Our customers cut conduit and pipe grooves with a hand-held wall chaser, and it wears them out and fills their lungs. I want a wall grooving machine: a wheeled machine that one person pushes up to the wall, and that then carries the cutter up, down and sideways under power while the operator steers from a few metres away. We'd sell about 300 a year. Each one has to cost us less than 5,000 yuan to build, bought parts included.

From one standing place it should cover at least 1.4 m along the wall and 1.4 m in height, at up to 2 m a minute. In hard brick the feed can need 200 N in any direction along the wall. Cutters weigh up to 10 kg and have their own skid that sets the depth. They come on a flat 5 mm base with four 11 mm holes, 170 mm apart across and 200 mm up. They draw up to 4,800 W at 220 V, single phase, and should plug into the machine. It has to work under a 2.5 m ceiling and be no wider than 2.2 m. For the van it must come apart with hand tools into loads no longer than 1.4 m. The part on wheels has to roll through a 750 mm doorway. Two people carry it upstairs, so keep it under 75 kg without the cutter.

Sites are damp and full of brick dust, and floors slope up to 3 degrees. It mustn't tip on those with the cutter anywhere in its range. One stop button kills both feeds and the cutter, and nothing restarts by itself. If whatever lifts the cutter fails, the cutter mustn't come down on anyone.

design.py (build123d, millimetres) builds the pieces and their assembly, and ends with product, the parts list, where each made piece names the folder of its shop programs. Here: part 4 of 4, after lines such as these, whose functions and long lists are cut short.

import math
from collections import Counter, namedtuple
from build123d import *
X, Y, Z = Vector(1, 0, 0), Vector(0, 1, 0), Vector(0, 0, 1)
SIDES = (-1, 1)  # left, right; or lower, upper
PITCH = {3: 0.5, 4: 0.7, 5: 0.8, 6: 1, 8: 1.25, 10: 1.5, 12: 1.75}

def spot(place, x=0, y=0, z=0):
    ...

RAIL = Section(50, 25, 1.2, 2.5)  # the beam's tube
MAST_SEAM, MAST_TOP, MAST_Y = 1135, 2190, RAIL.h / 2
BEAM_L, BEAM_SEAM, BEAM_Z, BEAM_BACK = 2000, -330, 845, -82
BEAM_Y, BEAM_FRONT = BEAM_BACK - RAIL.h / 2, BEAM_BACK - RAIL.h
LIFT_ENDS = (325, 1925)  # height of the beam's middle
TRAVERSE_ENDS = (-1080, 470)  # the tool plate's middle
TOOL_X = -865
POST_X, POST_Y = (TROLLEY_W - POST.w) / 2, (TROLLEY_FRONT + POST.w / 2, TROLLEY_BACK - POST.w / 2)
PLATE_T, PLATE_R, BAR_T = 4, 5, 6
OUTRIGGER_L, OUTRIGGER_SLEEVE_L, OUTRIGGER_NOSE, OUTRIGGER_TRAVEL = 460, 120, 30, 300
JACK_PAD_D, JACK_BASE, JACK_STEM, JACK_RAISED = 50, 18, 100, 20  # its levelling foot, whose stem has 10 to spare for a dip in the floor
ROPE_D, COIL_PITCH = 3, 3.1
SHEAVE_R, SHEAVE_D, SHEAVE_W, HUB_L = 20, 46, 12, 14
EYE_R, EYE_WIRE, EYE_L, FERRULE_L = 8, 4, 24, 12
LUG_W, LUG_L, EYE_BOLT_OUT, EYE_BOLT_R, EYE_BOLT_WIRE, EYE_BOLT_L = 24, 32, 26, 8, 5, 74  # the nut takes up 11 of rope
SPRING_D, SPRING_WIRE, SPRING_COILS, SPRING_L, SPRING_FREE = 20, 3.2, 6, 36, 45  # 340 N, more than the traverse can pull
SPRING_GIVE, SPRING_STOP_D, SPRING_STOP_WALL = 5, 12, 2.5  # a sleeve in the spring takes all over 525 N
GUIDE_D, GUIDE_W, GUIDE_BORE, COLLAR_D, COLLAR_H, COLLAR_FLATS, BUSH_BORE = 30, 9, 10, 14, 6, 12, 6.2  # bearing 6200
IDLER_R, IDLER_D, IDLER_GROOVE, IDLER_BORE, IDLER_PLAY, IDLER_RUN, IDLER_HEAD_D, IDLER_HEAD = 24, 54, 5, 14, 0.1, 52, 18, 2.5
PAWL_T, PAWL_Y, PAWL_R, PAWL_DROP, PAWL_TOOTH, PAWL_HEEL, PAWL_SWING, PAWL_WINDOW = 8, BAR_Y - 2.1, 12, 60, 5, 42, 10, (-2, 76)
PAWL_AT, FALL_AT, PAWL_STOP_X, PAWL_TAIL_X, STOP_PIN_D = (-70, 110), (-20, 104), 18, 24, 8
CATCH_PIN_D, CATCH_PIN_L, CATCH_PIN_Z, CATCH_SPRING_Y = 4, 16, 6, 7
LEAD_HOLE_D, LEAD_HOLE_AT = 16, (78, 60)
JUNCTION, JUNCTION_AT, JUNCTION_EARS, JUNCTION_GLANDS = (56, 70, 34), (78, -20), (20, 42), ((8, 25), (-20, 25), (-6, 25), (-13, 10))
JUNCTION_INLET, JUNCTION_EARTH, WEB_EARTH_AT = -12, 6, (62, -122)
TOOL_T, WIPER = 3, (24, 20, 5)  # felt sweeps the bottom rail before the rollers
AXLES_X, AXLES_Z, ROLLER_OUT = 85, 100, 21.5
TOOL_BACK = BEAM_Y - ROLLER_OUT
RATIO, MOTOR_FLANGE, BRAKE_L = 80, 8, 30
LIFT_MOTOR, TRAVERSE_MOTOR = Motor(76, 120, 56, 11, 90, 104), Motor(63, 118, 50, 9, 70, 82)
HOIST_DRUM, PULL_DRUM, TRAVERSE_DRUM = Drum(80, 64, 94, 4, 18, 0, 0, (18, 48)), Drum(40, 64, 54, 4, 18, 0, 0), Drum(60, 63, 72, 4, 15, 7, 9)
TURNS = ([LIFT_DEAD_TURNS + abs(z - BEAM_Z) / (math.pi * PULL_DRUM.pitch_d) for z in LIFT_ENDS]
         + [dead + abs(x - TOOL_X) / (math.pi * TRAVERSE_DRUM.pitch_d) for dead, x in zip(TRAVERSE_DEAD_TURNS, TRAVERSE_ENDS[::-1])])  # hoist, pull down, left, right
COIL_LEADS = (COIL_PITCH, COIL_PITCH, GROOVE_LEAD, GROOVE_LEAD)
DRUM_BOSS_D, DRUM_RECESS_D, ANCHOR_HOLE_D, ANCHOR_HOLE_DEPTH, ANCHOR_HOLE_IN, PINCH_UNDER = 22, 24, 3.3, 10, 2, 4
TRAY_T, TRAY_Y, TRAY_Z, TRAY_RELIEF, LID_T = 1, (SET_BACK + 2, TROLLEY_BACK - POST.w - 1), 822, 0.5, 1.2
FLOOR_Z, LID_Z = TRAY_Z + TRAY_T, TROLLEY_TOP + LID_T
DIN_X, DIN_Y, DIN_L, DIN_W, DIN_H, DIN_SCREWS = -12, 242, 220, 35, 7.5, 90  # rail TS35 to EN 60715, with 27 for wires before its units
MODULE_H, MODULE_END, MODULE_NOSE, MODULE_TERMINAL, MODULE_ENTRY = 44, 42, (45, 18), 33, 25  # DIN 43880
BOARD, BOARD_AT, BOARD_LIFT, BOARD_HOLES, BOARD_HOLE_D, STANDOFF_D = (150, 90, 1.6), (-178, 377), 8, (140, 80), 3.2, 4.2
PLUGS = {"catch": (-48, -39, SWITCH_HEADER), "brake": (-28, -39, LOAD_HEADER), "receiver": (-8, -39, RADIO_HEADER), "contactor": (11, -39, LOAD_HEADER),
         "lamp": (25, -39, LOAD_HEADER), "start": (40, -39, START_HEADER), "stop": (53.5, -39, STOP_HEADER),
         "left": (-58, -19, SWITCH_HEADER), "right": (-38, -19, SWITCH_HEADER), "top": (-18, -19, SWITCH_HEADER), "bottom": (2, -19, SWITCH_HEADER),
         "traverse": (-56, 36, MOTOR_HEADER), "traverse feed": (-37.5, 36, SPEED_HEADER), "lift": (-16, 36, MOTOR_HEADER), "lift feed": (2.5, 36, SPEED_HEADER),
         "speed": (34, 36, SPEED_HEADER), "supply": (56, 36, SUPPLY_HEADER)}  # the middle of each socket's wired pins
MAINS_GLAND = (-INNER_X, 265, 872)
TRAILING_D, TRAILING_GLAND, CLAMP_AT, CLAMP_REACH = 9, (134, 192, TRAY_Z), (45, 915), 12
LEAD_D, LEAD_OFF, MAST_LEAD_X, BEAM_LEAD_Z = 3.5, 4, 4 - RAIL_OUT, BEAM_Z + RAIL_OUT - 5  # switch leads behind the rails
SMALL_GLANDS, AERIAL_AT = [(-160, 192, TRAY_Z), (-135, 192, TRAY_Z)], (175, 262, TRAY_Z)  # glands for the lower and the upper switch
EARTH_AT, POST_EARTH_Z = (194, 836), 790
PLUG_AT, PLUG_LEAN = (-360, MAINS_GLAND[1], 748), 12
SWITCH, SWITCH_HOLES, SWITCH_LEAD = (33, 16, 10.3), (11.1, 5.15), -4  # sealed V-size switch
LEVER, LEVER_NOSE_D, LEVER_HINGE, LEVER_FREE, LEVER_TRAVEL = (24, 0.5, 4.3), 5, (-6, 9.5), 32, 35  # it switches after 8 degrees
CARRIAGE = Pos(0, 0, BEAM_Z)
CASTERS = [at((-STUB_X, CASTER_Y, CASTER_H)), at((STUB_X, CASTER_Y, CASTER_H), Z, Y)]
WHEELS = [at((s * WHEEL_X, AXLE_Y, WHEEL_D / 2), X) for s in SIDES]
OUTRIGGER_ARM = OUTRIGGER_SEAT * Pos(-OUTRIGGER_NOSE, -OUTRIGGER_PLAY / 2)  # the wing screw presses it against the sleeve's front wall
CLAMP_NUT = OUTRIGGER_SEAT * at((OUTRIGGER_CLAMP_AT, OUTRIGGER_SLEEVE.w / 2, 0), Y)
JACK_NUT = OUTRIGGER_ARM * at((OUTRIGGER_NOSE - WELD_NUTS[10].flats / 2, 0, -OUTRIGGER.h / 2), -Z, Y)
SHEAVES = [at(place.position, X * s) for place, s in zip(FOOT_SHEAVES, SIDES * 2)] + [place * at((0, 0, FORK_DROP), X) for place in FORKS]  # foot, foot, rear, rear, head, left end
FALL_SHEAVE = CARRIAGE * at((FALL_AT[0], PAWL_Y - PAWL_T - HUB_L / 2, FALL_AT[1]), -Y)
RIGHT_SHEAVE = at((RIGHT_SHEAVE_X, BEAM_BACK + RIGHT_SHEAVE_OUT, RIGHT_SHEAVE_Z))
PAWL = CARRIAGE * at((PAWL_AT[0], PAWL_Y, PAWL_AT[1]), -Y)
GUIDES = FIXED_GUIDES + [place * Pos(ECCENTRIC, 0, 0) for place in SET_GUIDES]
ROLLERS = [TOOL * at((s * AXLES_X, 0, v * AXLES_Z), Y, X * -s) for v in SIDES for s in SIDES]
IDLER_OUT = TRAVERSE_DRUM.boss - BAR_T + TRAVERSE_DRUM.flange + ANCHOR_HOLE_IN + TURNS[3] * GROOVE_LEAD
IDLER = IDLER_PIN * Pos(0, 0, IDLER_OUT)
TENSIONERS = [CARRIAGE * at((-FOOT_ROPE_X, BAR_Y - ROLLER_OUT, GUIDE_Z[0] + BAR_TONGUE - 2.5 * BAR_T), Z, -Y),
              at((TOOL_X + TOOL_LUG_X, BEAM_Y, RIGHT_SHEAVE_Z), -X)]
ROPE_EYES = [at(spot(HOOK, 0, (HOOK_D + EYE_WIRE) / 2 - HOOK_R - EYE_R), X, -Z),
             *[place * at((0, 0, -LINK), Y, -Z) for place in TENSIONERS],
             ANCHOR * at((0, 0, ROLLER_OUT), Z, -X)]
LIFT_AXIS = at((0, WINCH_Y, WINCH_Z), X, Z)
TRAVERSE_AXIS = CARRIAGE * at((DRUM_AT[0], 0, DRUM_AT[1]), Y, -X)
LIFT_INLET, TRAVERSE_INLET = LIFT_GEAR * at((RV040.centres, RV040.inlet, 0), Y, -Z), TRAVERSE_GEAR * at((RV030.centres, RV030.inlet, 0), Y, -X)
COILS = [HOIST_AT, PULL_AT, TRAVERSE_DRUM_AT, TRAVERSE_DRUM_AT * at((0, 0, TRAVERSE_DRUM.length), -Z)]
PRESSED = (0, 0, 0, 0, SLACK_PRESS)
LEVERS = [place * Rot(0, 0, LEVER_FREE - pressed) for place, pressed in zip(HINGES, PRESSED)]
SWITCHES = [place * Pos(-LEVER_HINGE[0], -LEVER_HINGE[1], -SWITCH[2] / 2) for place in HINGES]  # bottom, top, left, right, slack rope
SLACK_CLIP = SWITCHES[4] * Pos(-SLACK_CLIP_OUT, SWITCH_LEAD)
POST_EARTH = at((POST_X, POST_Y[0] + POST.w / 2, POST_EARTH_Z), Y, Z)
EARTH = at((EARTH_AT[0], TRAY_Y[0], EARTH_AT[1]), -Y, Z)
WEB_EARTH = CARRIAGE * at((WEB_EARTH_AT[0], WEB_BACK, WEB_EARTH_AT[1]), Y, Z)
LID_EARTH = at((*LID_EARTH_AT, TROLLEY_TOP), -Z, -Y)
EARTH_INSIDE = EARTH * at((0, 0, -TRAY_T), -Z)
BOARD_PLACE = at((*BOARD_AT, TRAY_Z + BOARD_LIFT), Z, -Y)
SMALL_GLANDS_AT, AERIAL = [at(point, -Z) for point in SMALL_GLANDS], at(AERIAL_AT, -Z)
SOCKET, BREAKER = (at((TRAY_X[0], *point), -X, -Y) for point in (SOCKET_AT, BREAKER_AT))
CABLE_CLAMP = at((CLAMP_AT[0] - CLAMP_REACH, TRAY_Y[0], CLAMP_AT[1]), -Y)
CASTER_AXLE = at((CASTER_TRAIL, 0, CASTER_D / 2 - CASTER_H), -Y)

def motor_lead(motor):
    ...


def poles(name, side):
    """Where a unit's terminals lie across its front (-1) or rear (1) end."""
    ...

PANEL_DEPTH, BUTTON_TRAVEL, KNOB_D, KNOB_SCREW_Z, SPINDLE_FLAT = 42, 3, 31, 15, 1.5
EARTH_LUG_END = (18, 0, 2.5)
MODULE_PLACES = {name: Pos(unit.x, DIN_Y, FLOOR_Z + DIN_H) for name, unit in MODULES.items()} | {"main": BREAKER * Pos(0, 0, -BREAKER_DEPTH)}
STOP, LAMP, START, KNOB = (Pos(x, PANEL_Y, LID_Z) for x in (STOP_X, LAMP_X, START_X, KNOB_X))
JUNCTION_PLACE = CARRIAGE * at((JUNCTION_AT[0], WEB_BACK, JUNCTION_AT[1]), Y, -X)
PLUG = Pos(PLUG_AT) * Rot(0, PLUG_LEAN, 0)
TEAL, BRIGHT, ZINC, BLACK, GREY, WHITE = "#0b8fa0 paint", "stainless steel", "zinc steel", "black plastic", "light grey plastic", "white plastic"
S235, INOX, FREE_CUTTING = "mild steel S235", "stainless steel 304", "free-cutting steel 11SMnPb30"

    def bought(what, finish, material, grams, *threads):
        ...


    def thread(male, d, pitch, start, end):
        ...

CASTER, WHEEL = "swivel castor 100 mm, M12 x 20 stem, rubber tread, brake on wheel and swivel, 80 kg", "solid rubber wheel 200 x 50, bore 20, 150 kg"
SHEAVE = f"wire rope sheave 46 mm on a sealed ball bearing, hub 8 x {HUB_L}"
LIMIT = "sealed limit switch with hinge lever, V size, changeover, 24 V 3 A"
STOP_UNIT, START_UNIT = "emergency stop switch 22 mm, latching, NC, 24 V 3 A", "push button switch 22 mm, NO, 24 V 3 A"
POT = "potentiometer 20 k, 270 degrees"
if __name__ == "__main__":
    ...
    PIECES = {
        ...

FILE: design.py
        "Pawl screw": bought("shoulder screw ISO 7379 10 x 40, M8", "blackened steel", "steel", 38, thread(True, 8, 1.25, (0, 0, 0), (0, 0, -13))),
        **{name: {**bought(f"blind rivet nut M{d}, knurled, flush head", BRIGHT, INOX, 3, thread(False, d, PITCH[d], (0, 0, 0), (0, 0, -11))), "set": True}
           for name, d in (("Rivet nut", 6), ("Earth rivet nut", 5))},
        "Eye bolt": bought("eye bolt M6 x 70", ZINC, "steel", 22, thread(True, 6, 1, (0, 0, EYE_BOLT_R + 25), (0, 0, EYE_BOLT_R + EYE_BOLT_L))),
        "Catch spring": bought("extension spring 1 x 8, free length 65, 0.55 N/mm", ZINC, "spring steel", 9),
        "Snap hook": bought("snap hook DIN 5299 C, 80 long", ZINC, "steel", 28),
        "Rope eye": bought("wire rope eye 3 mm, with thimble and swaged ferrule", ZINC, "steel", 8),
        "Hoist rope": bought("wire rope 3 mm 7x19, 5 kN, 7.7 m", ZINC, "steel", 65),
        "Pull down rope": bought("wire rope 3 mm 7x19, 5 kN, 3.5 m", ZINC, "steel", 55),
        "Left rope": bought("wire rope 3 mm 7x19, 5 kN, 3.7 m", ZINC, "steel", 60),
        "Right rope": bought("wire rope 3 mm 7x19, 5 kN, 3 m", ZINC, "steel", 20),
        "Sheave": bought(SHEAVE, ZINC, "steel", 85),
        "Sheave hub": bought(SHEAVE, "steel", "steel", 15),
        "Caster stem": bought(CASTER, ZINC, "steel", 120, thread(True, 12, 1.75, (0, 0, 0), (0, 0, 20))),
        "Caster fork": bought(CASTER, "#2bb3b3 paint", "steel", 280),
        "Caster wheel": bought(CASTER, "#3aa9a8 plastic", "PP", 90),
        "Caster tread": bought(CASTER, "#d3dac6 rubber", "rubber", 100),
        "Rear wheel": bought(WHEEL, "#dcdccb plastic", "PP", 250),
        "Rear tyre": bought(WHEEL, "#77786f rubber", "rubber", 900),
        "Buffer": bought("rubber buffer 30 x 24 x 8 with steel insert", "black rubber", "rubber", 10),
        "Rail wiper": bought("self-adhesive wool felt pad 24 x 20 x 5", "grey felt", "felt", 1),
        "Hood seal": bought("self-adhesive EPDM foam strip 8 x 5, 0.6 m", "black rubber", "EPDM foam", 4),
        "Grommet": bought("rubber grommet 16 x 11", "black rubber", "rubber", 2),
        "Cable clamp": bought("P-clip cable clamp 9 mm", BLACK, "PA6", 1),
        "Lead clip": bought("self-adhesive cable clip 4 mm", BLACK, "PA6", 0.5),
        "Lead plug": bought("keyed two-pole in-line connector 24 V 3 A, in a self-adhesive holder", BLACK, "PA6", 3),
        "Mounting rail": bought(f"DIN rail TS35 x 7.5, {DIN_L} long", ZINC, "steel", 72),
        "Breaker cradle": bought("flush-mounting bracket with DIN rail TS35, 2 modules", ZINC, "steel", 60),
        "Breaker cover": bought("hinged window IP65 for a 2-module circuit breaker", "clear", "PC", 25),
        "Main breaker": bought("RCBO circuit breaker and main switch 220 V C25 30 mA, with rail clip", WHITE, "PA6 V0", 190),
        "Contactor": bought("modular contactor 2 NO 220 V 63 A (25 A on a motor), coil 24 V, with rail clip", GREY, "PA6 V0", 230),
        "Power supply": bought("power supply 220 V to 24 V 150 W, fused, current-limited, with rail clip", "dark grey plastic", "PC V0", 310),
        "Speed controller": bought("two-channel PWM speed controller 24 V 10 A, with I x R compensation, current trips and soft start from two enable inputs, with rail clip", GREY, "PC V0", 120),
        "Receiver": bought("radio receiver 24 V, four interlocked hold-to-run outputs and one latching output, all off without the link, with rail clip", GREY, "PC V0", 90),
        "Aerial": bought("stub aerial 433 MHz, M12 panel mount", BLACK, "PA6", 12, thread(True, 12, 1.5, (0, 0, 0), (0, 0, -8))),
        "Cutter socket": bought("panel socket 220 V 25 A with flap", "blue plastic", "PA6 V0", 90),
        "Mains plug": bought("mains plug GB 1002, 220 V 25 A, earthed", WHITE, "PVC", 60),
        "Stop switch": bought(STOP_UNIT, BLACK, "PA6", 35, thread(True, 22, 1, (0, 0, 0), (0, 0, -16))),
        "Stop button": bought(STOP_UNIT, "#a01810 plastic", "PA6", 15),
        "Start switch": bought(START_UNIT, GREY, "PA6", 25, thread(True, 22, 1, (0, 0, 0), (0, 0, -16))),
        "Start button": bought(START_UNIT, "#9fb5ac plastic", "PA6", 3),
        "Run lamp": bought("pilot lamp 22 mm with LED, 24 V 0.4 W", "#b5695c plastic", "PC", 18, thread(True, 22, 1, (0, 0, 0), (0, 0, -16))),
        "Panel nut": bought("knurled panel nut M22 x 1", BLACK, "PA6", 2, thread(False, 22, 1, (0, 0, 0), (0, 0, 6))),
        "Potentiometer": bought(POT, ZINC, "steel", 13, thread(True, 8, 0.75, (0, 0, -LID_T), (0, 0, 6))),
        "Potentiometer spindle": bought(POT, ZINC, "steel", 5),
        "Potentiometer nut": bought("panel nut M8 x 0.75", ZINC, "steel", 2, thread(False, 8, 0.75, (0, 0, 0), (0, 0, 5))),
        "Speed knob": bought("fluted knob 31 mm for a 6 mm shaft", BLACK, "bakelite", 12, thread(False, 4, 0.7, (KNOB_D / 2, 0, KNOB_SCREW_Z), (3, 0, KNOB_SCREW_Z))),
        "Mains gland": bought("cable gland M16 with bend protector", BLACK, "PA6", 12, thread(True, 16, 1.5, (0, 0, 0), (0, 0, -8))),
        "Large gland nut": bought("gland locknut M16 x 1.5", BLACK, "PA6", 2, thread(False, 16, 1.5, (0, 0, 0), (0, 0, 5))),
        "Small gland nut": bought("gland locknut M12 x 1.5", BLACK, "PA6", 1, thread(False, 12, 1.5, (0, 0, 0), (0, 0, 5))),
        "Earth lug": bought("crimp ring terminal M5, for the earth wire", "tin", "copper", 2),
        "Pendant": bought("radio handset with six keys, sealed, with its own cells", WHITE, "ABS", 90),
        "Pendant clip": bought("holder clip for the pendant", BLACK, "PA6", 4),
        "Junction box": bought("junction box IP65 with 10 terminals and glands", GREY, "PC V0", 90),
        "Limit switch": bought(LIMIT, BLACK, "PBT-GF30", 14),
        "Switch lever": bought(LIMIT, "steel", "steel", 0.7),
    }

    # ============================================================ bodies and joints
    def ids(name, *numbers):
        return [f"{name}-{n}" for n in numbers]

    def each(count, *names):
        return [f"{name}-{n + 1}" for name in names for n in range(count)]

    def nth(number, *names):
        return [f"{name}-{number}" for name in names]

    def up(place):
        return Plane(place).z_dir

    BODIES = {
        "frame": ["Base front-1"],
        "beam": [*each(1, "Lift carriage", "Drum bridge", "Tension lug", "Tension spring", "Spring stop", "Pawl lug", "Pawl screw", "Pivot washer", "Pivot nut",
                       "Stop pin", "Catch spring", "Idler screw", "Beam bottom left", "Beam top left", "Beam bottom right", "Beam top right", "Left end bar",
                       "Right end bar", "Crossing plate", "Traverse reducer", "Traverse motor", "Traverse stator", "Shaft cover", "Idler pin", "Carriage rib",
                       "Junction box", "Grommet"),
                 *each(2, "Roller bar", "Striker", "Beam dowel", "Beam spigot", "Sheave lug", "Pawl washer", "Slack switch screw", "Bridge screw",
                       "Traverse output bearing", "Traverse lip seal", "Traverse rotor bearing"),
                 *each(4, "Beam pad", "Beam washer", "Beam screw", "Side guide screw", "Cover screw", "Guide pad"),
                 *each(6, "Plain bush", "Eccentric bush"), *each(8, "Guide screw", "Guide nut"),
                 *each(12, "Guide inner ring", "Guide washer"), *ids("Rail screw", 9, 10, 11, 12),
                 *[c for n in (6, 7) for c in nth(n, "Sheave hub", "Sheave bolt", "Sheave nut")],
                 *nth(2, "Sheave fork", "Catch pin", "Flange housing", "Earth stud", "Earth nut"), "Earth lug-4",
                 *ids("Flange nut", 3, 4), *ids("Box screw", 5, 6), *ids("Box nut", 8, 9), *ids("Lead plug", 2, 3), *ids("Lead clip", 7, 8, 9, 10, 11),
                 *ids("Limit switch", 3, 4, 5), *ids("Buffer", 3, 4), *[c for n in (5, 6, 7, 8) for c in nth(n, "Reducer screw", "Motor screw", "Switch screw", "Buffer screw")]],
        "tool": [*each(1, "Tool plate", "Rope post", "Post bolt", "Post washer", "Post nut"), *nth(2, "Tension lug", "Tension spring", "Spring stop"), "Rope eye-4",
                 *each(2, "Eccentric spacer", "Plain spacer", "Rail wiper"), *each(4, "Roller shim", "Roller screw", "Roller washer", "Roller nut", "Cutter nut"),
                 *each(8, "Roller inner ring", "Cutter washer")],
    }
    LIFT_RANGE, TRAVERSE_RANGE = [z - BEAM_Z for z in LIFT_ENDS], [x - TOOL_X for x in TRAVERSE_ENDS]
    JOINTS = [{"name": "lift", "type": "slide", "on": "frame", "moves": "beam", "at": (0, MAST_Y, BEAM_Z), "axis": Z, "range": LIFT_RANGE},
              {"name": "traverse", "type": "slide", "on": "beam", "moves": "tool", "at": (TOOL_X, BEAM_Y, BEAM_Z), "axis": X, "range": TRAVERSE_RANGE}]
    COUPLES = []

    def joint(name, on, point, axis, members, kind="hinge", **more):
        BODIES[name] = members
        JOINTS.append({"name": name, "type": kind, "on": on, "moves": name, "at": point, "axis": axis, **more})

    def roped(name, on, point, axis, members, drive, radius):
        """A drum, which its ropes tie to an axis."""
        joint(name, on, point, axis, members)
        COUPLES.append({"follows": name, "drive": drive, "ratio": math.degrees(1 / radius), "cable": True})

    roped("lift drum", "frame", LIFT_AXIS.position, X,
          [*each(1, "Lift shaft", "Lift worm wheel", "Hoist drum", "Pull down drum", "Long sleeve", "Hoist rope", "Pull down rope", "Flange ring"),
           *each(2, "Short sleeve", "Pinch screw", "End washer", "End screw"), *each(3, "Lift key")], "lift", PULL_DRUM.pitch_d / 2)
    roped("traverse drum", "beam", TRAVERSE_AXIS.position, -Y,
          [*each(1, "Traverse shaft", "Traverse worm wheel", "Traverse drum", "Left rope", "Right rope"), "Flange ring-2", *each(2, "Traverse key"),
           *ids("Pinch screw", 3, 4), *nth(3, "End washer", "End screw")], "traverse", TRAVERSE_DRUM.pitch_d / 2)
    for axis, on, inlet in (("Lift", "frame", LIFT_INLET), ("Traverse", "beam", TRAVERSE_INLET)):
        joint(f"{axis.lower()} rotor", on, inlet.position, up(inlet), each(1, f"{axis} rotor", f"{axis} worm"))
        COUPLES.append({"follows": f"{axis.lower()} rotor", "drive": f"{axis.lower()} drum", "ratio": RATIO, "between": each(1, f"{axis} worm", f"{axis} worm wheel"), "unit": True})
    for k, name in enumerate(("left foot", "right foot", "left rear", "right rear", "head", "left end")):
        joint(f"{name} sheave", "frame" if k < 5 else "beam", SHEAVES[k].position, up(SHEAVES[k]), ids("Sheave", k + 1))
    joint("right end sheave", "beam", RIGHT_SHEAVE.position, Z, ["Sheave-7"])
    joint("catch", "beam", PAWL.position, Y, [*each(1, "Catch pawl", "Pawl cheek", "Fall screw", "Keeper sleeve", "Sleeve screw", "Catch pin"), "Sheave hub-8"],
          range=[0, PAWL_SWING], holds_by="load")
    joint("fall sheave", "catch", FALL_SHEAVE.position, -Y, ["Sheave-8"])
    joint("speed knob", "frame", KNOB.position, Z, each(1, "Potentiometer spindle", "Speed knob", "Knob screw"), range=[-135, 135],
          holds_by=each(1, "Potentiometer spindle", "Potentiometer"))
    joint("plug", "frame", PLUG_AT, Y, ["Mains plug-1"], range=[-20, 20], slack=True, holds_by="hand")
    for k, place in enumerate(GUIDES):
        name, rail = f"guide {k + 1}", "Lower left rail-1" if place.position.X < 0 else "Lower right rail-1"
        joint(name, "beam", spot(place, z=COLLAR_H + GUIDE_W / 2), up(place), ids("Guide outer ring", k + 1))
        COUPLES.append({"follows": name, "drive": "lift", "between": [BODIES[name][0], rail], "friction": True})
    for k, place in enumerate(ROLLERS):
        members = [*nth(k + 1, "Flanged roller", "Circlip"), *ids("Roller outer ring", 2 * k + 1, 2 * k + 2)]
        joint(f"roller {k + 1}", "tool", spot(place, z=ROLLER_OUT), Y, members)
        COUPLES.append({"follows": f"roller {k + 1}", "drive": "traverse", "between": [members[0], "Beam bottom left-1" if k < 2 else "Beam top left-1"], "friction": True})
    joint("idler", "beam", IDLER.position, -Y, ["Idler sheave-1"], "turn-slide", range=[SHEAVE_W / 2 - IDLER_OUT, IDLER_RUN - SHEAVE_W / 2 - IDLER_OUT], holds_by="load")
    for k, (name, on) in enumerate((("lift tensioner", "beam"), ("traverse tensioner", "tool"))):
        joint(name, on, TENSIONERS[k].position, up(TENSIONERS[k]), [*nth(k + 1, "Eye bolt", "Tension washer", "Tension nut"), f"Rope eye-{k + 2}"],
              "slide", range=[-SPRING_GIVE, SPRING_GIVE], holds_by="load")
    LIMITS = [("bottom limit", "frame", "Striker-1"), ("top limit", "frame", "Striker-1"), ("left limit", "beam", "Tool plate-1"), ("right limit", "beam", "Tool plate-1"),
              ("slack rope switch", "beam", "Catch pawl-1")]
    for k, (name, on, _) in enumerate(LIMITS):
        joint(name, on, LEVERS[k].position, -up(LEVERS[k]), ids("Switch lever", k + 1), range=[-PRESSED[k], LEVER_TRAVEL - PRESSED[k]])
    # Only the stop button stays down, until it is twisted; the start button comes back by its switch's own spring
    for name, place in (("Stop", STOP), ("Start", START)):
        joint(f"{name.lower()} button", "frame", place.position, -Z, [f"{name} button-1"], "slide", range=[0, BUTTON_TRAVEL], holds_by=each(1, f"{name} button", f"{name} switch"))
    for k, side in enumerate(("left", "right")):
        joint(f"{side} wheel", "frame", WHEELS[k].position, X, nth(k + 1, "Rear wheel", "Rear tyre"))
        joint(f"{side} swivel", "frame", CASTERS[k].position, Z, ids("Caster fork", k + 1))
        joint(f"{side} caster", f"{side} swivel", (CASTERS[k] * CASTER_AXLE).position, up(CASTERS[k] * CASTER_AXLE), nth(k + 1, "Caster wheel", "Caster tread"))
    CLAMP_OPEN, JACK_DOWN = 360, 360 * JACK_RAISED / PITCH[10]
    joint("outrigger clamp", "frame", CLAMP_NUT.position, Y, ["Wing screw-1"], "screw", pitch=PITCH[8], range=[0, CLAMP_OPEN])
    joint("outrigger", "frame", spot(OUTRIGGER_ARM, OUTRIGGER_NOSE + OUTRIGGER_SLEEVE_L / 2), -X, each(1, "Outrigger arm", "Outrigger pin", "Foot weld nut"), "slide",
          range=[0, OUTRIGGER_TRAVEL], after={"outrigger clamp": CLAMP_OPEN}, holds_by=each(1, "Wing screw", "Outrigger arm"))
    joint("jack", "outrigger", JACK_NUT.position, -Z, ["Levelling foot-1"], "screw", pitch=PITCH[10], range=[0, JACK_DOWN], holds_by=each(1, "Wing nut", "Foot weld nut"))
    joint("jack lock", "jack", JACK_NUT.position, Z, ["Wing nut-1"], "screw", pitch=PITCH[10], range=[0, JACK_DOWN], after={"jack": JACK_DOWN})

    # MIG fillets on the painted steel, TIG on the stainless tube; 309L filler joins the stainless cross tube and foot cheeks to the base.
    # The weld nuts are tacked on two flats; the flat that stops the outrigger is left clean.
    WELDS = {
        "Base front-1": [*each(2, "Base side", "Caster stub"), *each(1, "Foot bar", "Left front post", "Right front post")],
        "Base rear-1": [*each(2, "Base side", "Rear post"), "Axle-1", *ids("Foot cheek", 5, 6, 7, 8)],
        "Base side-1": each(1, "Cross tube", "Rear post"),
        "Base side-2": ["Cross tube-1", "Rear post-2"],
        "Outrigger sleeve-1": each(1, "Base side", "Outrigger gusset", "Sleeve weld nut"),
        "Outrigger gusset-1": ["Base front-1"],
        "Outrigger arm-1": ["Foot weld nut-1"],
        "Foot bar-1": [*each(4, "Foot cheek"), *each(2, "Foot lug")],
        "Left front post-1": each(1, "Caster stub", "Left top rail"),
        "Right front post-1": ["Caster stub-2", "Right top rail-1"],
        "Rear post-1": each(1, "Tie rod", "Left top rail"),
        "Rear post-2": each(1, "Tie rod", "Right top rail"),
        "Top cross rail-1": [*each(1, "Left top rail", "Right top rail"), *each(2, "Winch bearer", "Top stay")],
        "Top cross rail-2": [*each(1, "Left top rail", "Right top rail"), *each(2, "Winch bearer")],
        "Stay brace-1": each(1, "Top stay", "Left top rail", "Top cross rail"),
        "Stay brace-2": ["Top stay-2", *each(1, "Right top rail", "Top cross rail")],
        "Mast tie-1": each(2, "Tie stay"),
        "Head bar-1": each(1, "Upper left rail", "Upper right rail", "Rope hook", "Sheave fork"),
        "Upper left rail-1": ["Staple-1"],
        "Lower right rail-1": ["Stop block-1"],
        "Upper right rail-1": ["Stop block-2"],
        "Left end bar-1": [*each(1, "Beam bottom left", "Beam top left"), "Sheave fork-2"],
        "Right end bar-1": [*each(1, "Beam bottom right", "Beam top right"), *each(2, "Sheave lug")],
        "Beam bottom right-1": ["Crossing plate-1", *ids("Beam pad", 1, 2)],
        "Beam top right-1": ["Crossing plate-1", *ids("Beam pad", 3, 4)],
        "Lift carriage-1": [*each(2, "Roller bar", "Striker"), *each(1, "Drum bridge", "Carriage rib", "Pawl lug")],
        "Roller bar-1": [*each(1, "Tension lug", "Carriage rib"), *ids("Guide pad", 1, 2)],
        "Roller bar-2": ids("Guide pad", 3, 4),
        "Tool plate-1": ["Tension lug-2"],
    }
    STUCK = {  # by their own adhesive backs
        "Lower left rail-1": [*ids("Lead clip", 1, 2, 3), "Lead plug-1"],
        "Upper left rail-1": ids("Lead clip", 4, 5, 6),
        "Beam top left-1": ids("Lead clip", 7, 8, 9),
        "Beam top right-1": ["Lead clip-10", *ids("Lead plug", 2, 3)],
        "Roller bar-2": ["Lead clip-11"],
        "Tool plate-1": each(2, "Rail wiper"),
        "Box tray-1": ["Hood seal-1"],
    }
    RAIL_UNITS = each(1, "Contactor", "Power supply", "Speed controller", "Receiver")
    JOINS = [
        *[[a, b, "weld"] for a, others in WELDS.items() for b in others],
        *[[a, b, "glue"] for a, others in STUCK.items() for b in others],
        *[[f"Roller outer ring-{n + 1}", f"Flanged roller-{n // 2 + 1}", "press"] for n in range(8)],
        *[[pin, "Axle-1", "press"] for pin in each(4, "Axle pin")],  # roll pins and grooved pins are larger until driven in
        *[[cap, "Axle-1", "press"] for cap in each(2, "Axle cap")],
        *[[standoff, "Box tray-1", "press"] for standoff in each(4, "Standoff")],  # self-clinching: the sheet flows into a groove under the head
        *[[unit, "Mounting rail-1", "snap"] for unit in RAIL_UNITS], ["Main breaker-1", "Breaker cradle-1", "snap"],
        ["Beam dowel-1", "Beam pad-3", "press"], ["Beam dowel-2", "Beam pad-4", "press"], ["Stop pin-1", "Roller bar-2", "press"],
        ["Catch pin-1", "Catch pawl-1", "press"], ["Catch pin-2", "Drum bridge-1", "press"], ["Outrigger pin-1", "Outrigger arm-1", "press"],
        ["Rivet nut-1", "Lower left rail-1", "crimp"], ["Rivet nut-2", "Lower right rail-1", "crimp"], ["Earth rivet nut-1", "Right front post-1", "crimp"],
        ["Pendant-1", "Pendant clip-1", "clamp"],
        ["Snap hook-1", "Staple-1", "linked"], ["Rope eye-1", "Rope hook-1", "linked"], ["Rope eye-2", "Eye bolt-1", "linked"],
        ["Rope eye-3", "Eye bolt-2", "linked"], ["Rope eye-4", "Rope post-1", "linked"],
        ["Hoist rope-1", "Hoist drum-1", "linked"], ["Pull down rope-1", "Pull down drum-1", "linked"],
        ["Left rope-1", "Traverse drum-1", "linked"], ["Right rope-1", "Traverse drum-1", "linked"],
    ]

    # ============================================================ ropes and wiring
    def rope(*stations):
        """A taut rope from its eye to its drum. Each station is (body, centre, axis, radius), passed right-handed about its axis."""
        spans = []
        for (_, a, a_axis, a_r), (_, b, b_axis, b_r) in zip(stations, stations[1:]):
            p, q = a, b
            for _ in range(200):
                way = (q - p).normalized()
                p, q = (p + a + way.cross(a_axis).normalized() * a_r) / 2, (q + b + way.cross(b_axis).normalized() * b_r) / 2
            spans.append((p, q, way))
        through = [[stations[0][0], spans[0][0], spans[0][2]]]
        (drum, carrier), (_, end, way) = stations[-1][0], spans[-1]
        for (body, centre, axis, _), (_, arrive, way_in), (leave, _, way_out) in zip(stations[1:], spans, spans[1:]):
            first, last = arrive - centre, leave - centre
            wrap = math.degrees(math.atan2(first.cross(last).dot(axis), first.dot(last))) % 360
            radials = [first.rotate(Axis((0, 0, 0), axis), wrap * k / 4) for k in (1, 2, 3)]
            through += [[body, arrive, way_in], *[[body, centre + r, axis.cross(r).normalized()] for r in radials], [body, leave, way_out]]
        return {"d": ROPE_D, "finish": ZINC, "through": [*through, [carrier, end - way * stations[-1][3], way], [drum, end]]}

    def eye(body, k):
        return body, spot(ROPE_EYES[k], EYE_L + FERRULE_L), up(ROPE_EYES[k]), 0

    def wound(body, k, drum, axis):
        return body, spot(COILS[k], z=drum.flange + ANCHOR_HOLE_IN + TURNS[k] * COIL_LEADS[k]), axis, drum.pitch_d / 2

    def over(body, place, axis):
        return body, place.position, axis, SHEAVE_R

    LIFT_WINCH, TRAVERSE_WINCH = ("lift drum", "frame"), ("traverse drum", "beam")
    ROPES = [
        rope(eye("frame", 0), over("beam", FALL_SHEAVE, -Y), over("frame", SHEAVES[4], Y), over("frame", SHEAVES[1], X), over("frame", SHEAVES[3], X),
             wound(LIFT_WINCH, 0, HOIST_DRUM, X)),
        rope(eye("lift tensioner", 1), over("frame", SHEAVES[0], X), over("frame", SHEAVES[2], X), wound(LIFT_WINCH, 1, PULL_DRUM, -X)),
        rope(eye("tool", 3), over("beam", SHEAVES[5], Y), wound(TRAVERSE_WINCH, 2, TRAVERSE_DRUM, Y)),
        rope(eye("traverse tensioner", 2), over("beam", RIGHT_SHEAVE, Z), ("beam", IDLER.position, Y, IDLER_R), wound(TRAVERSE_WINCH, 3, TRAVERSE_DRUM, -Y)),
    ]

    def lead(d, colour, *corners, body="frame"):
        """A cable along straight runs, with bends of over three diameters' radius at the corners."""
        points = [Vector(c) for c in corners]
        ways = [(b - a).normalized() for a, b in zip(points, points[1:])]
        through = [[body, points[0], ways[0]]]
        for corner, before, after in zip(points[1:], ways, ways[1:]):
            cut = 3.2 * d * math.tan(math.radians(before.get_angle(after)) / 2)
            through += [[body, corner - before * cut, before], [body, corner + after * cut, after]]
        return {"d": d, "finish": f"{colour} rubber", "through": [*through, [body, points[-1], ways[-1]]]}

    def above(point, level):
        return Vector(Vector(point).X, Vector(point).Y, FLOOR_Z + level)

    def jumper(d, colour, a, b, level, *via):
        """A wire in the box: from the points at each end it goes up or down to a level above the floor."""
        return lead(d, colour, *a, *[above(point, level) for point in (a[-1], *via, b[-1])], *reversed(b))

    def terminal(module, side, pole, out=12):
        return [spot(MODULE_PLACES[module], poles(module, side)[pole], side * (MODULE_END + y), MODULE_ENTRY) for y in (-2, out)]

    def socket(name, pin=0):
        x, y, header = PLUGS[name]
        return [spot(BOARD_PLACE, x + pin * header.pitch / 2, y, BOARD[2] + header.height)]

    def core(run):
        return [CORD_END, CORD_END + X * run]

    def switch_lead(k):
        return spot(SWITCHES[k], -SWITCH[0] / 2, SWITCH_LEAD, SWITCH[2] / 2)

    LIVE, NEUTRAL, GROUND = "brown", "blue", "green"
    CORD_END = Vector(MAINS_GLAND) + X * 24
    EARTH_END = spot(EARTH_INSIDE, *EARTH_LUG_END)
    SOCKET_PINS = [spot(SOCKET, x, y, -28) for x, y in ((0, -12), (0, 12), (12, 0))]
    JUNCTION_TOP = [spot(JUNCTION_PLACE, x, JUNCTION[1] / 2 + 10, z) for x, z in JUNCTION_GLANDS]
    JUNCTION_FOOT, BOND_START = (spot(JUNCTION_PLACE, x, -JUNCTION[1] / 2 - out, JUNCTION[2] / 2) for x, out in ((JUNCTION_INLET, 14), (JUNCTION_EARTH, 10)))
    LOOP_DOWN, LOOP_UP, LOOP_Z = (136, 155), (72, 90), 460  # 1,070 of trailing cable hangs from its clamp behind the right rail
    LIFT_LEAD, TRAVERSE_LEAD = spot(LIFT_INLET, *motor_lead(LIFT_MOTOR)), spot(TRAVERSE_INLET, *motor_lead(TRAVERSE_MOTOR))
    BRAKE_LEAD = spot(LIFT_INLET, LIFT_MOTOR.d / 2 - 4, 0, LIFT_MOTOR.length + 0.7 * BRAKE_L)
    ALONG_WALL = [(x, TRAY_Y[0] + 7) for x in (-144, 164)]
    PAST_RAIL, PAST_WINCH = Vector(108, 318), Vector(-134, 334)

    def mast_lead(k, plug, level):
        way, gland, y = SIDES[1 - k], Vector(SMALL_GLANDS[k]), RAIL.h + LEAD_OFF
        start, turn = switch_lead(k), TRAY_Z - 60 + 10 * k
        return lead(LEAD_D, "black", start, start + Z * way * 15, (MAST_LEAD_X, y, start.Z + way * 45), (MAST_LEAD_X, y, turn),
                    (gland.X, gland.Y, turn), *[above(point, level) for point in (gland, gland + Y * 100, *socket(plug))], *socket(plug))

    def beam_lead(k, offset):
        way, start = SIDES[k], JUNCTION_TOP[2 - k]
        end, x, z, y = switch_lead(2 + k), LEAD_HOLE_AT[0] + offset, BEAM_Z + LEAD_HOLE_AT[1] + 1, BEAM_BACK + LEAD_OFF
        return lead(LEAD_D, "black", start, (x, start.Y, z), (x, -25, z), (x, -25, BEAM_LEAD_Z), (x, y, BEAM_LEAD_Z),
                    (end.X - way * 70, y, BEAM_LEAD_Z), end - X * way * 20, end, body="beam")

    def slack_rope_lead():
        start, end, clip = JUNCTION_TOP[3], switch_lead(4), spot(SLACK_CLIP, z=LEAD_OFF)
        x, z = LEAD_HOLE_AT[0], BEAM_Z + LEAD_HOLE_AT[1] - 2
        return lead(LEAD_D, "black", start, (x, start.Y + 4, z), (x, clip.Y, z), (x, clip.Y, clip.Z), clip - X * 20, end, body="beam")

    def half_turn(a, b, way):
        a, b = Vector(a), Vector(b)
        return [["frame", a, way], ["frame", (a + b + way * (b - a).length) / 2, (b - a).normalized()], ["frame", b, -way]]

    MAINS_LEAD = {"d": 10, "finish": "black rubber", "through": [["plug", PLUG_AT, up(PLUG)], ["frame", Vector(MAINS_GLAND) - X * 48, X], ["frame", CORD_END, X]]}
    SHEATH_END, GLAND_OUT, RISER = above(TRAILING_GLAND, 24), Vector(TRAILING_GLAND) - Z * 30, spot(CABLE_CLAMP, CLAMP_REACH, 10, TRAILING_D / 2 + 1)
    TRAILING = {"d": TRAILING_D, "finish": "black rubber", "through": [
        ["frame", SHEATH_END, -Z], *half_turn(GLAND_OUT, (RISER.X, RISER.Y, GLAND_OUT.Z), -Z), *half_turn(RISER, (*LOOP_DOWN, RISER.Z), Z),
        *half_turn((*LOOP_DOWN, LOOP_Z), (*LOOP_UP, LOOP_Z), -Z),
        ["beam", (*LOOP_UP, JUNCTION_FOOT.Z - 110), Z], ["beam", JUNCTION_FOOT, Z]]}

    # Rails:  220 V, 25 A in 2.5 mm2 from the plug through the main breaker to the 24 V supply, and by the contactor to the cutter socket (22 A).
    #         24 V, 6.2 A from the supply to the board. No mains leaves the box for the mast or the beam.
    #         24 V RUN, 0.7 A, through fuse F1 (T 1.25 A) and the stop switch, and latched by the start switch: receiver, lamp, relay coils, contactor coil, brake.
    #         24 V for the motors, through a relay that RUN holds, to the speed controller. One axis runs at a time.
    #         Either relay coil of an axis enables its channel, so that the motor starts on the controller's ramp.
    # Lift motor (4.5 A, trips at 5 A): first channel and K1, K2, by the lift lead.  Its brake (0.3 A) opens with either coil, by the brake lead.
    # Traverse motor (2.4 A, trips at 2.6 A): second channel and K3, K4, by the trailing cable.
    # Limit switches: each in the coil circuit of its direction, by the two mast leads, and by the two beam leads and the trailing cable.
    # Slack-rope switch: in the coil circuit for lowering, by the trailing cable.  Handset: by radio to the relay coils and the contactor.
    # The stop switch, or a loss of power, drops RUN and so the motors and the cutter; neither starts again by itself.
    WIRING = [
        MAINS_LEAD,
        jumper(3.5, GROUND, core(34), [EARTH_END, above(EARTH_END, 50), above(ALONG_WALL[1], 50)], 14, ALONG_WALL[0]),
        jumper(3.5, GROUND, [EARTH_END], [SOCKET_PINS[2], SOCKET_PINS[2] + X * 24], 142, ALONG_WALL[0]),
        *[wire for k, colour in enumerate((LIVE, NEUTRAL)) for wire in (
            jumper(3.5, colour, core(14 + 6 * k), terminal("main", -1, k)[:1], 14 - 4 * k),
            jumper(3.5, colour, terminal("main", 1, k)[:1], terminal("contactor", -1, k), 132 + 4 * k),
            jumper(3.5, colour, terminal("contactor", -1, k, 17), terminal("supply", -1, k, 17), 58 + 5 * k),
            lead(3.5, colour, *terminal("contactor", 1, k), above(terminal("contactor", 1, k)[1], SOCKET_PINS[k].Z - FLOOR_Z), SOCKET_PINS[k]))],
        *[wire for k, colour in enumerate(("red", "black")) for wire in (
            jumper(2.5, colour, terminal("supply", 1, k), socket("supply", SIDES[k]), 52 + 3 * k),
            jumper(2.5, colour, terminal("speed", 1, k), socket("speed", SIDES[k]), 58 + 3 * k),
            jumper(2.5, colour, terminal("speed", 1, 2 + k), socket("lift feed", 2 * k - 2), 64 + 3 * k, PAST_WINCH),
            jumper(2.5, colour, terminal("speed", 1, 4 + k), socket("traverse feed", 2 * k - 2), 70 + 3 * k, PAST_WINCH, PAST_WINCH + Y * 66))],
        *[jumper(1.6, "grey", terminal("speed", -1, k), [spot(KNOB, 5 * (k - 1), 0, -12)], 150 - 3 * k) for k in range(3)],
        *[jumper(1.6, "grey", terminal("speed", -1, 3 + k), socket(name, 2), 104 + 3 * k, PAST_WINCH) for k, name in enumerate(("lift feed", "traverse feed"))],
        jumper(3, "grey", terminal("contactor", -1, 2), socket("contactor"), 80),
        jumper(5, "grey", terminal("receiver", 1, 0, 16), socket("receiver"), 88, PAST_WINCH),
        jumper(3, "black", terminal("receiver", -1, 0), [spot(AERIAL, z=-8)], 56, (112, DIN_Y - MODULE_END - 8)),
        *[jumper(1.6, "red", [spot(place, 4 * s, 0, -PANEL_DEPTH)], socket(name, s), level + s)
          for place, name, level in ((STOP, "stop", 128), (LAMP, "lamp", 123), (START, "start", 118)) for s in SIDES],
        lead(7, "black", *socket("lift"), *[above(point, LIFT_LEAD.Z - FLOOR_Z) for point in (*socket("lift"), PAST_WINCH)], LIFT_LEAD - X * 25, LIFT_LEAD),
        lead(4, "black", *socket("brake"), *[above(point, 97) for point in (*socket("brake"), PAST_WINCH)], BRAKE_LEAD - X * 30, BRAKE_LEAD),
        mast_lead(0, "bottom", 44), mast_lead(1, "top", 48),
        lead(3, GROUND, spot(EARTH, *EARTH_LUG_END), spot(EARTH, 34, 0, 4), (POST_X - 6, 90, POST_EARTH_Z + 45), spot(POST_EARTH, 30, 0, 3), spot(POST_EARTH, *EARTH_LUG_END)),
        lead(2.5, GROUND, EARTH_END, above(EARTH_END, 125), spot(LID_EARTH, *EARTH_LUG_END) - Y * 20, spot(LID_EARTH, *EARTH_LUG_END)),
        TRAILING,
        jumper(5, "black", [SHEATH_END], socket("traverse"), 42, PAST_RAIL, PAST_WINCH + X * 6, PAST_WINCH + Vector(6, 72)),
        jumper(2.5, GROUND, [SHEATH_END], [EARTH_END], 46),
        *[jumper(3, "grey", [SHEATH_END], socket(name), 47 + 3 * k, PAST_RAIL, PAST_WINCH) for k, name in enumerate(("left", "right", "catch"))],
        lead(2.5, GROUND, BOND_START, BOND_START - Z * 10, spot(WEB_EARTH, *EARTH_LUG_END) + Z * 10, spot(WEB_EARTH, *EARTH_LUG_END), body="beam"),
        lead(7, "black", JUNCTION_TOP[0], (JUNCTION_TOP[0].X, TRAVERSE_LEAD.Y, TRAVERSE_LEAD.Z), TRAVERSE_LEAD, body="beam"),
        beam_lead(0, -2), beam_lead(1, 2), slack_rope_lead(),
    ]

    # ============================================================ order of assembly
    def put(what, way=None, travel=60, **more):
        return {"put": [what] if isinstance(what, str) else what, **({"from": way, "travel": travel} if way else {}), **more}

    def in_turn(names, way, travel=60):
        return [put(name, way, travel) for name in names]

    def aside(name, steps, *way, **more):
        return [{"group": name, "steps": steps}, put(f"@{name}", *way, **more)]

    def sheave_steps(k, way):
        n, out = k + 1, up(SHEAVES[k])
        screws, nuts = (("Sheave bolt", "Keeper screw"), ("Sheave nut", "Keeper nut")) if k < 4 else (("Sheave bolt",), ("Sheave nut",))
        return [put(nth(n, "Sheave", "Sheave hub"), way, 50), put(nth(n, *screws), out, 40), put(nth(n, *nuts), -out, 15)]

    def roller_steps(k, spacer_name):
        n, way = k + 1, up(ROLLERS[k])
        bearings = [put(nth(m, "Roller inner ring", "Roller outer ring"), way, 30) for m in (2 * n - 1, 2 * n)]
        return [put(spacer_name, way, 20), *aside(f"roller {n}", [put(f"Flanged roller-{n}"), *bearings, put(f"Circlip-{n}", way, 15)], way, 40),
                *in_turn(nth(n, "Roller shim", "Roller screw"), way), *in_turn(nth(n, "Roller washer", "Roller nut"), -way, 35)]

    def guide_steps(k):
        n, way = k + 1, up(GUIDES[k])
        bush = f"Plain bush-{n}" if k < 6 else f"Eccentric bush-{n - 6}"
        bearing, washer = put(nth(n, "Guide inner ring", "Guide outer ring"), way, 25), put(f"Guide washer-{n}", way, 35)
        if k % 6 < 4:
            m = k // 6 * 4 + k % 6 + 1
            return [put(bush, way, 30), bearing, washer, put(f"Guide screw-{m}", way, 35), put(f"Guide nut-{m}", -way, 15)]
        return [*aside(f"side guide {n}", [put(bush), bearing], X if k < 6 else -X, 15), washer, put(f"Side guide screw-{k // 6 * 2 + k % 6 - 3}", way, 35)]

    def gearmotor_steps(axis, inlet, screws, *more):
        return [put([*each(1, f"{axis} reducer", f"{axis} worm wheel", f"{axis} worm"), *each(2, f"{axis} output bearing", f"{axis} lip seal")]),
                put([*each(1, f"{axis} motor", f"{axis} stator", f"{axis} rotor", *more), *each(2, f"{axis} rotor bearing")], up(inlet), 40),
                put(ids("Motor screw", *screws), up(inlet), 30)]

    def stop_steps(n):
        return [put(nth(n, "Limit switch", "Switch lever"), Y, 20), put(f"Buffer-{n}", Y, 20),
                put([*ids("Switch screw", 2 * n - 1, 2 * n), *ids("Buffer screw", 2 * n - 1, 2 * n)], Y, 20)]

    TROLLEY_STEPS = [
        put("Base front-1"), put(each(2, "Base side"), Z), put(each(1, "Base rear", "Cross tube", "Foot bar"), Z), put(["Axle-1", *each(8, "Foot cheek")], -Z, 30),
        put([*each(1, "Left front post", "Right front post"), *each(2, "Rear post", "Foot lug")], Z), put(each(2, "Caster stub"), Z), put("Tie rod-1", Y),
        put(each(1, "Left top rail", "Right top rail"), Z), put(each(2, "Top cross rail"), Z), put(each(2, "Winch bearer", "Top stay"), Z), put(each(2, "Stay brace"), Z),
        *aside("outrigger sleeve", [put("Outrigger sleeve-1"), put("Sleeve weld nut-1", Y, 15)], -Z, 30), put("Outrigger gusset-1", Z),
        *[step for n in (1, 2) for step in (put(f"Caster nut-{n}", -Y), put(nth(n, "Caster stem", "Caster fork", "Caster wheel", "Caster tread"), -Z, 30))],
        put(ids("Axle pin", 2, 3), Y, 40),
        *[step for n, way, inner, outer in ((1, -X, 2, 1), (2, X, 3, 4)) for step in in_turn([f"Axle washer-{inner}", nth(n, "Rear wheel", "Rear tyre"), f"Axle washer-{outer}"], way, 90)],
        put("Axle pin-1", path=[Y * 35, X * -30]), put("Axle pin-4", path=[Y * 35, X * 30]), put("Axle cap-1", -X, 15), put("Axle cap-2", X, 15),
        *[step for k in range(4) for step in sheave_steps(k, -Z)],
        *aside("outrigger", [put("Outrigger arm-1"), put("Foot weld nut-1", -Z, 15),
                             *aside("jack", [put("Levelling foot-1"), put("Wing nut-1", Z, JACK_STEM)], -Z, JACK_STEM)], -X, OUTRIGGER_L),
        put(each(1, "Outrigger pin", "Wing screw"), Y, 45),
    ]
    WINCH_STEPS = [
        *gearmotor_steps("Lift", LIFT_INLET, (1, 2, 3, 4), "Lift brake"), put("Motor cheek-1", -X), put(each(4, "Reducer screw"), -X),
        *aside("lift shaft", [put("Lift shaft-1"), put("Lift key-3", Z, 10)], -X, 100), *in_turn(nth(2, "End washer", "End screw"), X, 20),
        put("Short sleeve-2", -X, 230), put("Lift key-2", Z, 10), *in_turn(each(1, "Hoist drum", "Long sleeve"), -X, 220), put("Lift key-1", Z, 10),
        *in_turn(each(1, "Pull down drum", "Short sleeve"), -X, 110),
        put(each(1, "Hoist rope", "Pull down rope"), in_place="wound"), put("Pinch screw-1", -X, 8), put("Pinch screw-2", X, 8),
        put("Drum hood-1", -X, 220), *in_turn([ids("Hood washer", 3, 4), ids("Hood screw", 3, 4)], -X, 15),
        *aside("bearing cheek", [put("Bearing cheek-1"), put(each(1, "Flange housing", "Flange ring"), -X), put(each(2, "Flange screw"), X), put(each(2, "Flange nut"), -X)], -X, 60),
        *in_turn([each(2, "Hood washer"), each(2, "Hood screw")], X, 15), *in_turn(each(1, "End washer", "End screw"), -X, 20),
    ]
    TRAY_STEPS = [
        put("Box tray-1"), put(each(4, "Standoff"), -Z, 15), put(each(1, "Mounting rail", "Hood seal", "Relay board"), Z, 200), put(each(4, "Board screw"), Z, 200),
        put(each(2, "Short box screw"), Z), put(each(2, "Box nut"), -Z), *in_turn(["Cable clamp-1", "Short box screw-3"], -Y), put("Box nut-3", Y, 15),
        put(each(1, "Cutter socket", "Mains gland"), -X), put(each(4, "Box screw"), -X), put(["Large gland nut-1", *ids("Box nut", 4, 5, 6, 7)], X, 40),
        put(["Trailing gland-1", "Aerial-1", *each(2, "Small gland")], -Z), put(["Large gland nut-2", *each(3, "Small gland nut")], Z, 15),
        *in_turn(["Earth lug-1", "Earth stud-1"], -Y), *in_turn(["Earth lug-2", "Earth nut-1"], Y, 15),
        *in_turn(["Breaker cover-1", ids("Box screw", 7, 8)], -X),
        *aside("main switch", [put("Breaker cradle-1"), put("Main breaker-1", -X, 70)], X, 40), put(ids("Box nut", 10, 11), X),
        *in_turn(RAIL_UNITS, Z, 200),
    ]
    LID_STEPS = [
        put("Box lid-1"), *in_turn([each(1, "Stop switch", "Stop button"), each(1, "Start switch", "Start button"), "Run lamp-1"], Z), put(each(3, "Panel nut"), -Z),
        put(each(1, "Potentiometer", "Potentiometer spindle"), -Z), *in_turn(each(1, "Potentiometer nut", "Speed knob"), Z), put("Knob screw-1", X, 25),
        put("Earth stud-3", Z), *in_turn(["Earth lug-5", "Earth nut-3"], -Z),
    ]
    CARRIAGE_STEPS = [
        put("Lift carriage-1"),
        *in_turn(["Carriage rib-1", [*each(2, "Roller bar"), "Drum bridge-1"], ["Tension lug-1", "Pawl lug-1", *each(2, "Striker"), *each(4, "Guide pad")]], -Y, 130),
        *[step for k in (4, 5, 10, 11, 0, 1, 2, 3, 6, 7, 8, 9) for step in guide_steps(k)],
        put(each(1, "Tension spring", "Spring stop"), -Y), put("Tension washer-1", -Y), put("Tension nut-1", -Y), put("Eye bolt-1", -Z, 90),
        put(nth(2, "Flange housing", "Flange ring"), path=[(0, 12, 0), (0, 0, 70), (0, -80, 0)]), put(each(2, "Bridge screw"), -Y),
        *aside("catch", [put("Catch pawl-1"), *in_turn([nth(8, "Sheave", "Sheave hub"), "Keeper sleeve-1", "Pawl cheek-1", each(1, "Fall screw", "Sleeve screw")], -Y, 30)],
               path=[X * 56, Z * 18, Y * -110]),
        put(each(2, "Pawl washer"), Z), put(each(1, "Pawl screw", "Stop pin"), -Y), *in_turn(each(1, "Pivot washer", "Pivot nut"), Y, 20),
        put("Catch spring-1", path=[Z * 20, Y * -60]), put(each(2, "Catch pin"), -Y),
        put(nth(5, "Limit switch", "Switch lever"), Z), put([*each(2, "Slack switch screw"), "Lead clip-11"], -Y),
        # The flange bearing is tightened last, where the shaft has put it.
        *aside("traverse gearmotor", [*gearmotor_steps("Traverse", TRAVERSE_INLET, (5, 6, 7, 8)),
                                      *aside("traverse shaft", [put("Traverse shaft-1"), put("Traverse key-2", -X, 10)], -Y, 80)], Y, 130),
        put(ids("Reducer screw", 5, 6, 7, 8), -Y, 20), put(ids("Flange nut", 3, 4), path=[Y * 20, Z * 55, Y * -90]), put("Traverse key-1", -X, 10),
        *aside("traverse drum", [put("Traverse drum-1"), put(each(1, "Left rope", "Right rope"), in_place="wound"), put("Pinch screw-3", -Y, 10), put("Pinch screw-4", Y, 10)], -Y, 60),
        *in_turn(nth(3, "End washer", "End screw"), -Y), *aside("idler", [put("Idler pin-1"), put("Idler sheave-1", Y)], -Y, 60), put("Idler screw-1", Y, 200),
        put(each(1, "Junction box", "Grommet"), Y), put(ids("Box screw", 5, 6), Y), put(ids("Box nut", 8, 9), -Y, 15),
        *in_turn(["Earth lug-4", "Earth stud-2", "Shaft cover-1", each(4, "Cover screw")], Y), put("Earth nut-2", -Y, 15),
    ]
    TOOL_STEPS = [
        put("Tool plate-1"), put(["Tension lug-2", *each(2, "Rail wiper")], Y), put("Eye bolt-2", path=[X * 60, Y * 50]),
        *in_turn(nth(2, "Spring stop", "Tension spring", "Tension washer", "Tension nut"), -X, 60),
        *[step for k, name in enumerate(each(2, "Eccentric spacer", "Plain spacer")) for step in roller_steps(k, name)],
        put("Post bolt-1", -Y), *in_turn(["Rope post-1", "Rope eye-4", "Post washer-1", "Post nut-1"], Y),
        *in_turn([each(4, "Cutter washer"), ids("Cutter washer", 5, 6, 7, 8), each(4, "Cutter nut")], -Y, 30),
    ]
    BEAM_STEPS = [
        put("Right end bar-1"), put(each(1, "Beam bottom right", "Beam top right"), Y), put([*each(4, "Beam pad"), *each(2, "Sheave lug"), "Crossing plate-1"], Y),
        put(each(2, "Beam dowel"), Y), put(nth(7, "Sheave", "Sheave hub"), Y), put("Sheave bolt-7", Z), put("Sheave nut-7", -Z), *stop_steps(4),
        put(each(2, "Beam spigot"), -X, 120), put(ids("Rail screw", 11, 12), -Y),
        *aside("left beam half", [put("Left end bar-1"), put(each(1, "Beam bottom left", "Beam top left"), Y), put("Sheave fork-2", X), *sheave_steps(5, X), *stop_steps(3),
                                  *aside("tool carriage", TOOL_STEPS, X, 700)], -X, 120),
        put(ids("Rail screw", 9, 10), -Y),
    ]
    UPPER_MAST_STEPS = [
        put("Head bar-1"), put(each(1, "Upper left rail", "Upper right rail"), -Y), put(["Rope hook-1", "Sheave fork-1"], -Z), put("Stop block-2", Y),
        *aside("snap hook", [put("Staple-1"), put("Snap hook-1", path=[Z * 54, X * 12, Y * 30])], -X, 30), *sheave_steps(4, -Z), *stop_steps(2),
    ]
    ORDER = [
        *TROLLEY_STEPS,
        *aside("lift winch", WINCH_STEPS, -Z, 200), put(each(4, "Winch screw"), Z), put(each(4, "Winch nut"), -Z, 15),
        *aside("tray", TRAY_STEPS, path=[Z * -190, Y * -30, X * -520]), put(ids("Tray screw", 1, 2), X, 15), put(ids("Tray screw", 3, 4), -Z, 15),
        *aside("left rail", [put("Lower left rail-1"), put("Rivet nut-1", Y, 15)], -Y, 60),
        *aside("right rail", [put("Lower right rail-1"), *in_turn(["Stop block-1", "Rivet nut-2"], Y, 15)], -Y, 60),
        put(ids("Rail screw", 3, 4), -Y), put(each(2, "Foot screw"), Y, 25),
        *aside("mast tie", [put("Mast tie-1"), put(each(2, "Tie stay"), Z)], Y, 40), put(each(2, "Rail screw"), -Y), *stop_steps(1),
        *aside("lift carriage", CARRIAGE_STEPS, Z, 500), put(each(2, "Splice spigot"), Z, 120), put(ids("Rail screw", 5, 6), -Y),
        *aside("upper mast", UPPER_MAST_STEPS, Z, 120), put(ids("Rail screw", 7, 8), -Y),
        *aside("beam", BEAM_STEPS, -Y, 60), *in_turn([each(4, "Beam washer"), each(4, "Beam screw")], Y, 25),
        # Each rope is threaded over its sheaves and swaged to an eye; the hoist rope's eye is then only hung on its hook
        put(each(3, "Rope eye"), in_place="threaded"),
        put([*each(10, "Lead clip"), *each(3, "Lead plug")], Y, 15),
        *in_turn(each(1, "Pendant clip", "Post screw", "Pendant"), -X), *in_turn(["Earth rivet nut-1", "Earth lug-3", "Earth stud-4"], Y, 20), put("Mains plug-1", -X),
        *aside("lid", LID_STEPS, Z, 80), put(each(6, "Lid screw"), Z),
    ]

    product = {
        "name": "Wall grooving machine",
        "yearly": 300,
        "pieces": PIECES,
        "bodies": BODIES,
        "joins": JOINS,
        "joints": JOINTS,
        "couples": COUPLES,
        "followers": [{"joint": name, "between": [f"Switch lever-{k + 1}", cam], "toward": -1} for k, (name, _, cam) in enumerate(LIMITS)],
        "stops": [*[{"joint": "lift", "at": end, "between": ["Striker-2", f"Buffer-{k + 1}"]} for k, end in enumerate(LIFT_RANGE)],
                  *[{"joint": "traverse", "at": end, "between": ["Tool plate-1", f"Buffer-{k + 3}"]} for k, end in enumerate(TRAVERSE_RANGE)],
                  *[{"joint": f"{axis} tensioner", "at": -SPRING_GIVE, "between": nth(k + 1, "Tension washer", "Spring stop")} for k, axis in enumerate(("lift", "traverse"))],
                  {"joint": "outrigger", "at": 0, "between": ["Foot weld nut-1", "Outrigger sleeve-1"]},
                  {"joint": "outrigger", "at": OUTRIGGER_TRAVEL, "between": ["Outrigger pin-1", "Outrigger sleeve-1"]},
                  {"joint": "catch", "at": 0, "between": ["Catch pawl-1", "Stop pin-1"]},
                  {"joint": "catch", "at": PAWL_SWING, "between": ["Catch pawl-1", "Lower left rail-1"]}],
        "springs": [{"copy": "Catch spring-1", "from": ["beam", spot(CARRIAGE, PAWL_TAIL_X, CATCH_SPRING_Y, CATCH_PIN_Z)],
                     "to": ["catch", spot(CARRIAGE, PAWL_TAIL_X, CATCH_SPRING_Y, FALL_AT[1])]},
                    *[{"copy": f"Tension spring-{k + 1}", "from": [on, spot(TENSIONERS[k], z=BAR_T)], "to": [name, spot(TENSIONERS[k], z=BAR_T + SPRING_L)]}
                      for k, (name, on) in enumerate((("lift tensioner", "beam"), ("traverse tensioner", "tool")))]],
        # Lift: 0.51 N m x 80 x 0.45 = 18 N m on 40 mm, two falls.  Traverse: 0.255 N m x 80 x 0.4 = 8 N m on 30 mm.  Both less the sheaves.
        # The drums turn at 19 rpm; the peaks are where the controller's current trips act.
        "drives": [{"joint": "lift", "by": ["Lift stator-1", "Lift rotor-1"], "rated": 800, "peak": 880, "speed": 39, "brake": True},
                   {"joint": "traverse", "by": ["Traverse stator-1", "Traverse rotor-1"], "rated": 250, "peak": 275, "speed": 59}],
        "tools": [{"on": "Tool plate-1", "at": (TOOL_X, TOOL_BACK - TOOL_T, BEAM_Z), "payload_kg": 10}],
        "cables": ROPES + WIRING,
        "order": ORDER,
        "show": [{"move": {"outrigger clamp": CLAMP_OPEN}, "seconds": 0.2}, {"move": {"outrigger": OUTRIGGER_TRAVEL}, "seconds": 0.6},
                 {"move": {"outrigger clamp": 0, "jack": JACK_DOWN, "jack lock": JACK_DOWN}, "seconds": 0.4},
                 {"move": {"lift": 850}, "seconds": 1.6}, {"move": {"traverse": 1250}, "seconds": 2}, {"move": {"lift": -400}, "seconds": 1.8},
                 {"move": {"lift": 0, "traverse": 0}, "seconds": 1.6}],
        "carries": [{"on": ["Tool plate-1"], "newtons": 100}],
        "spec": {"grams": 57000,
                 "watts": 170,  # its own draw; the socket passes up to 4,800 W more to the cutter
                 "mates": [[stud, "M8"] for stud in each(4, "Roller screw")],  # the cutter's base
                 "size": [BEAM_L, None, MAST_TOP], "volts": 220},
    }
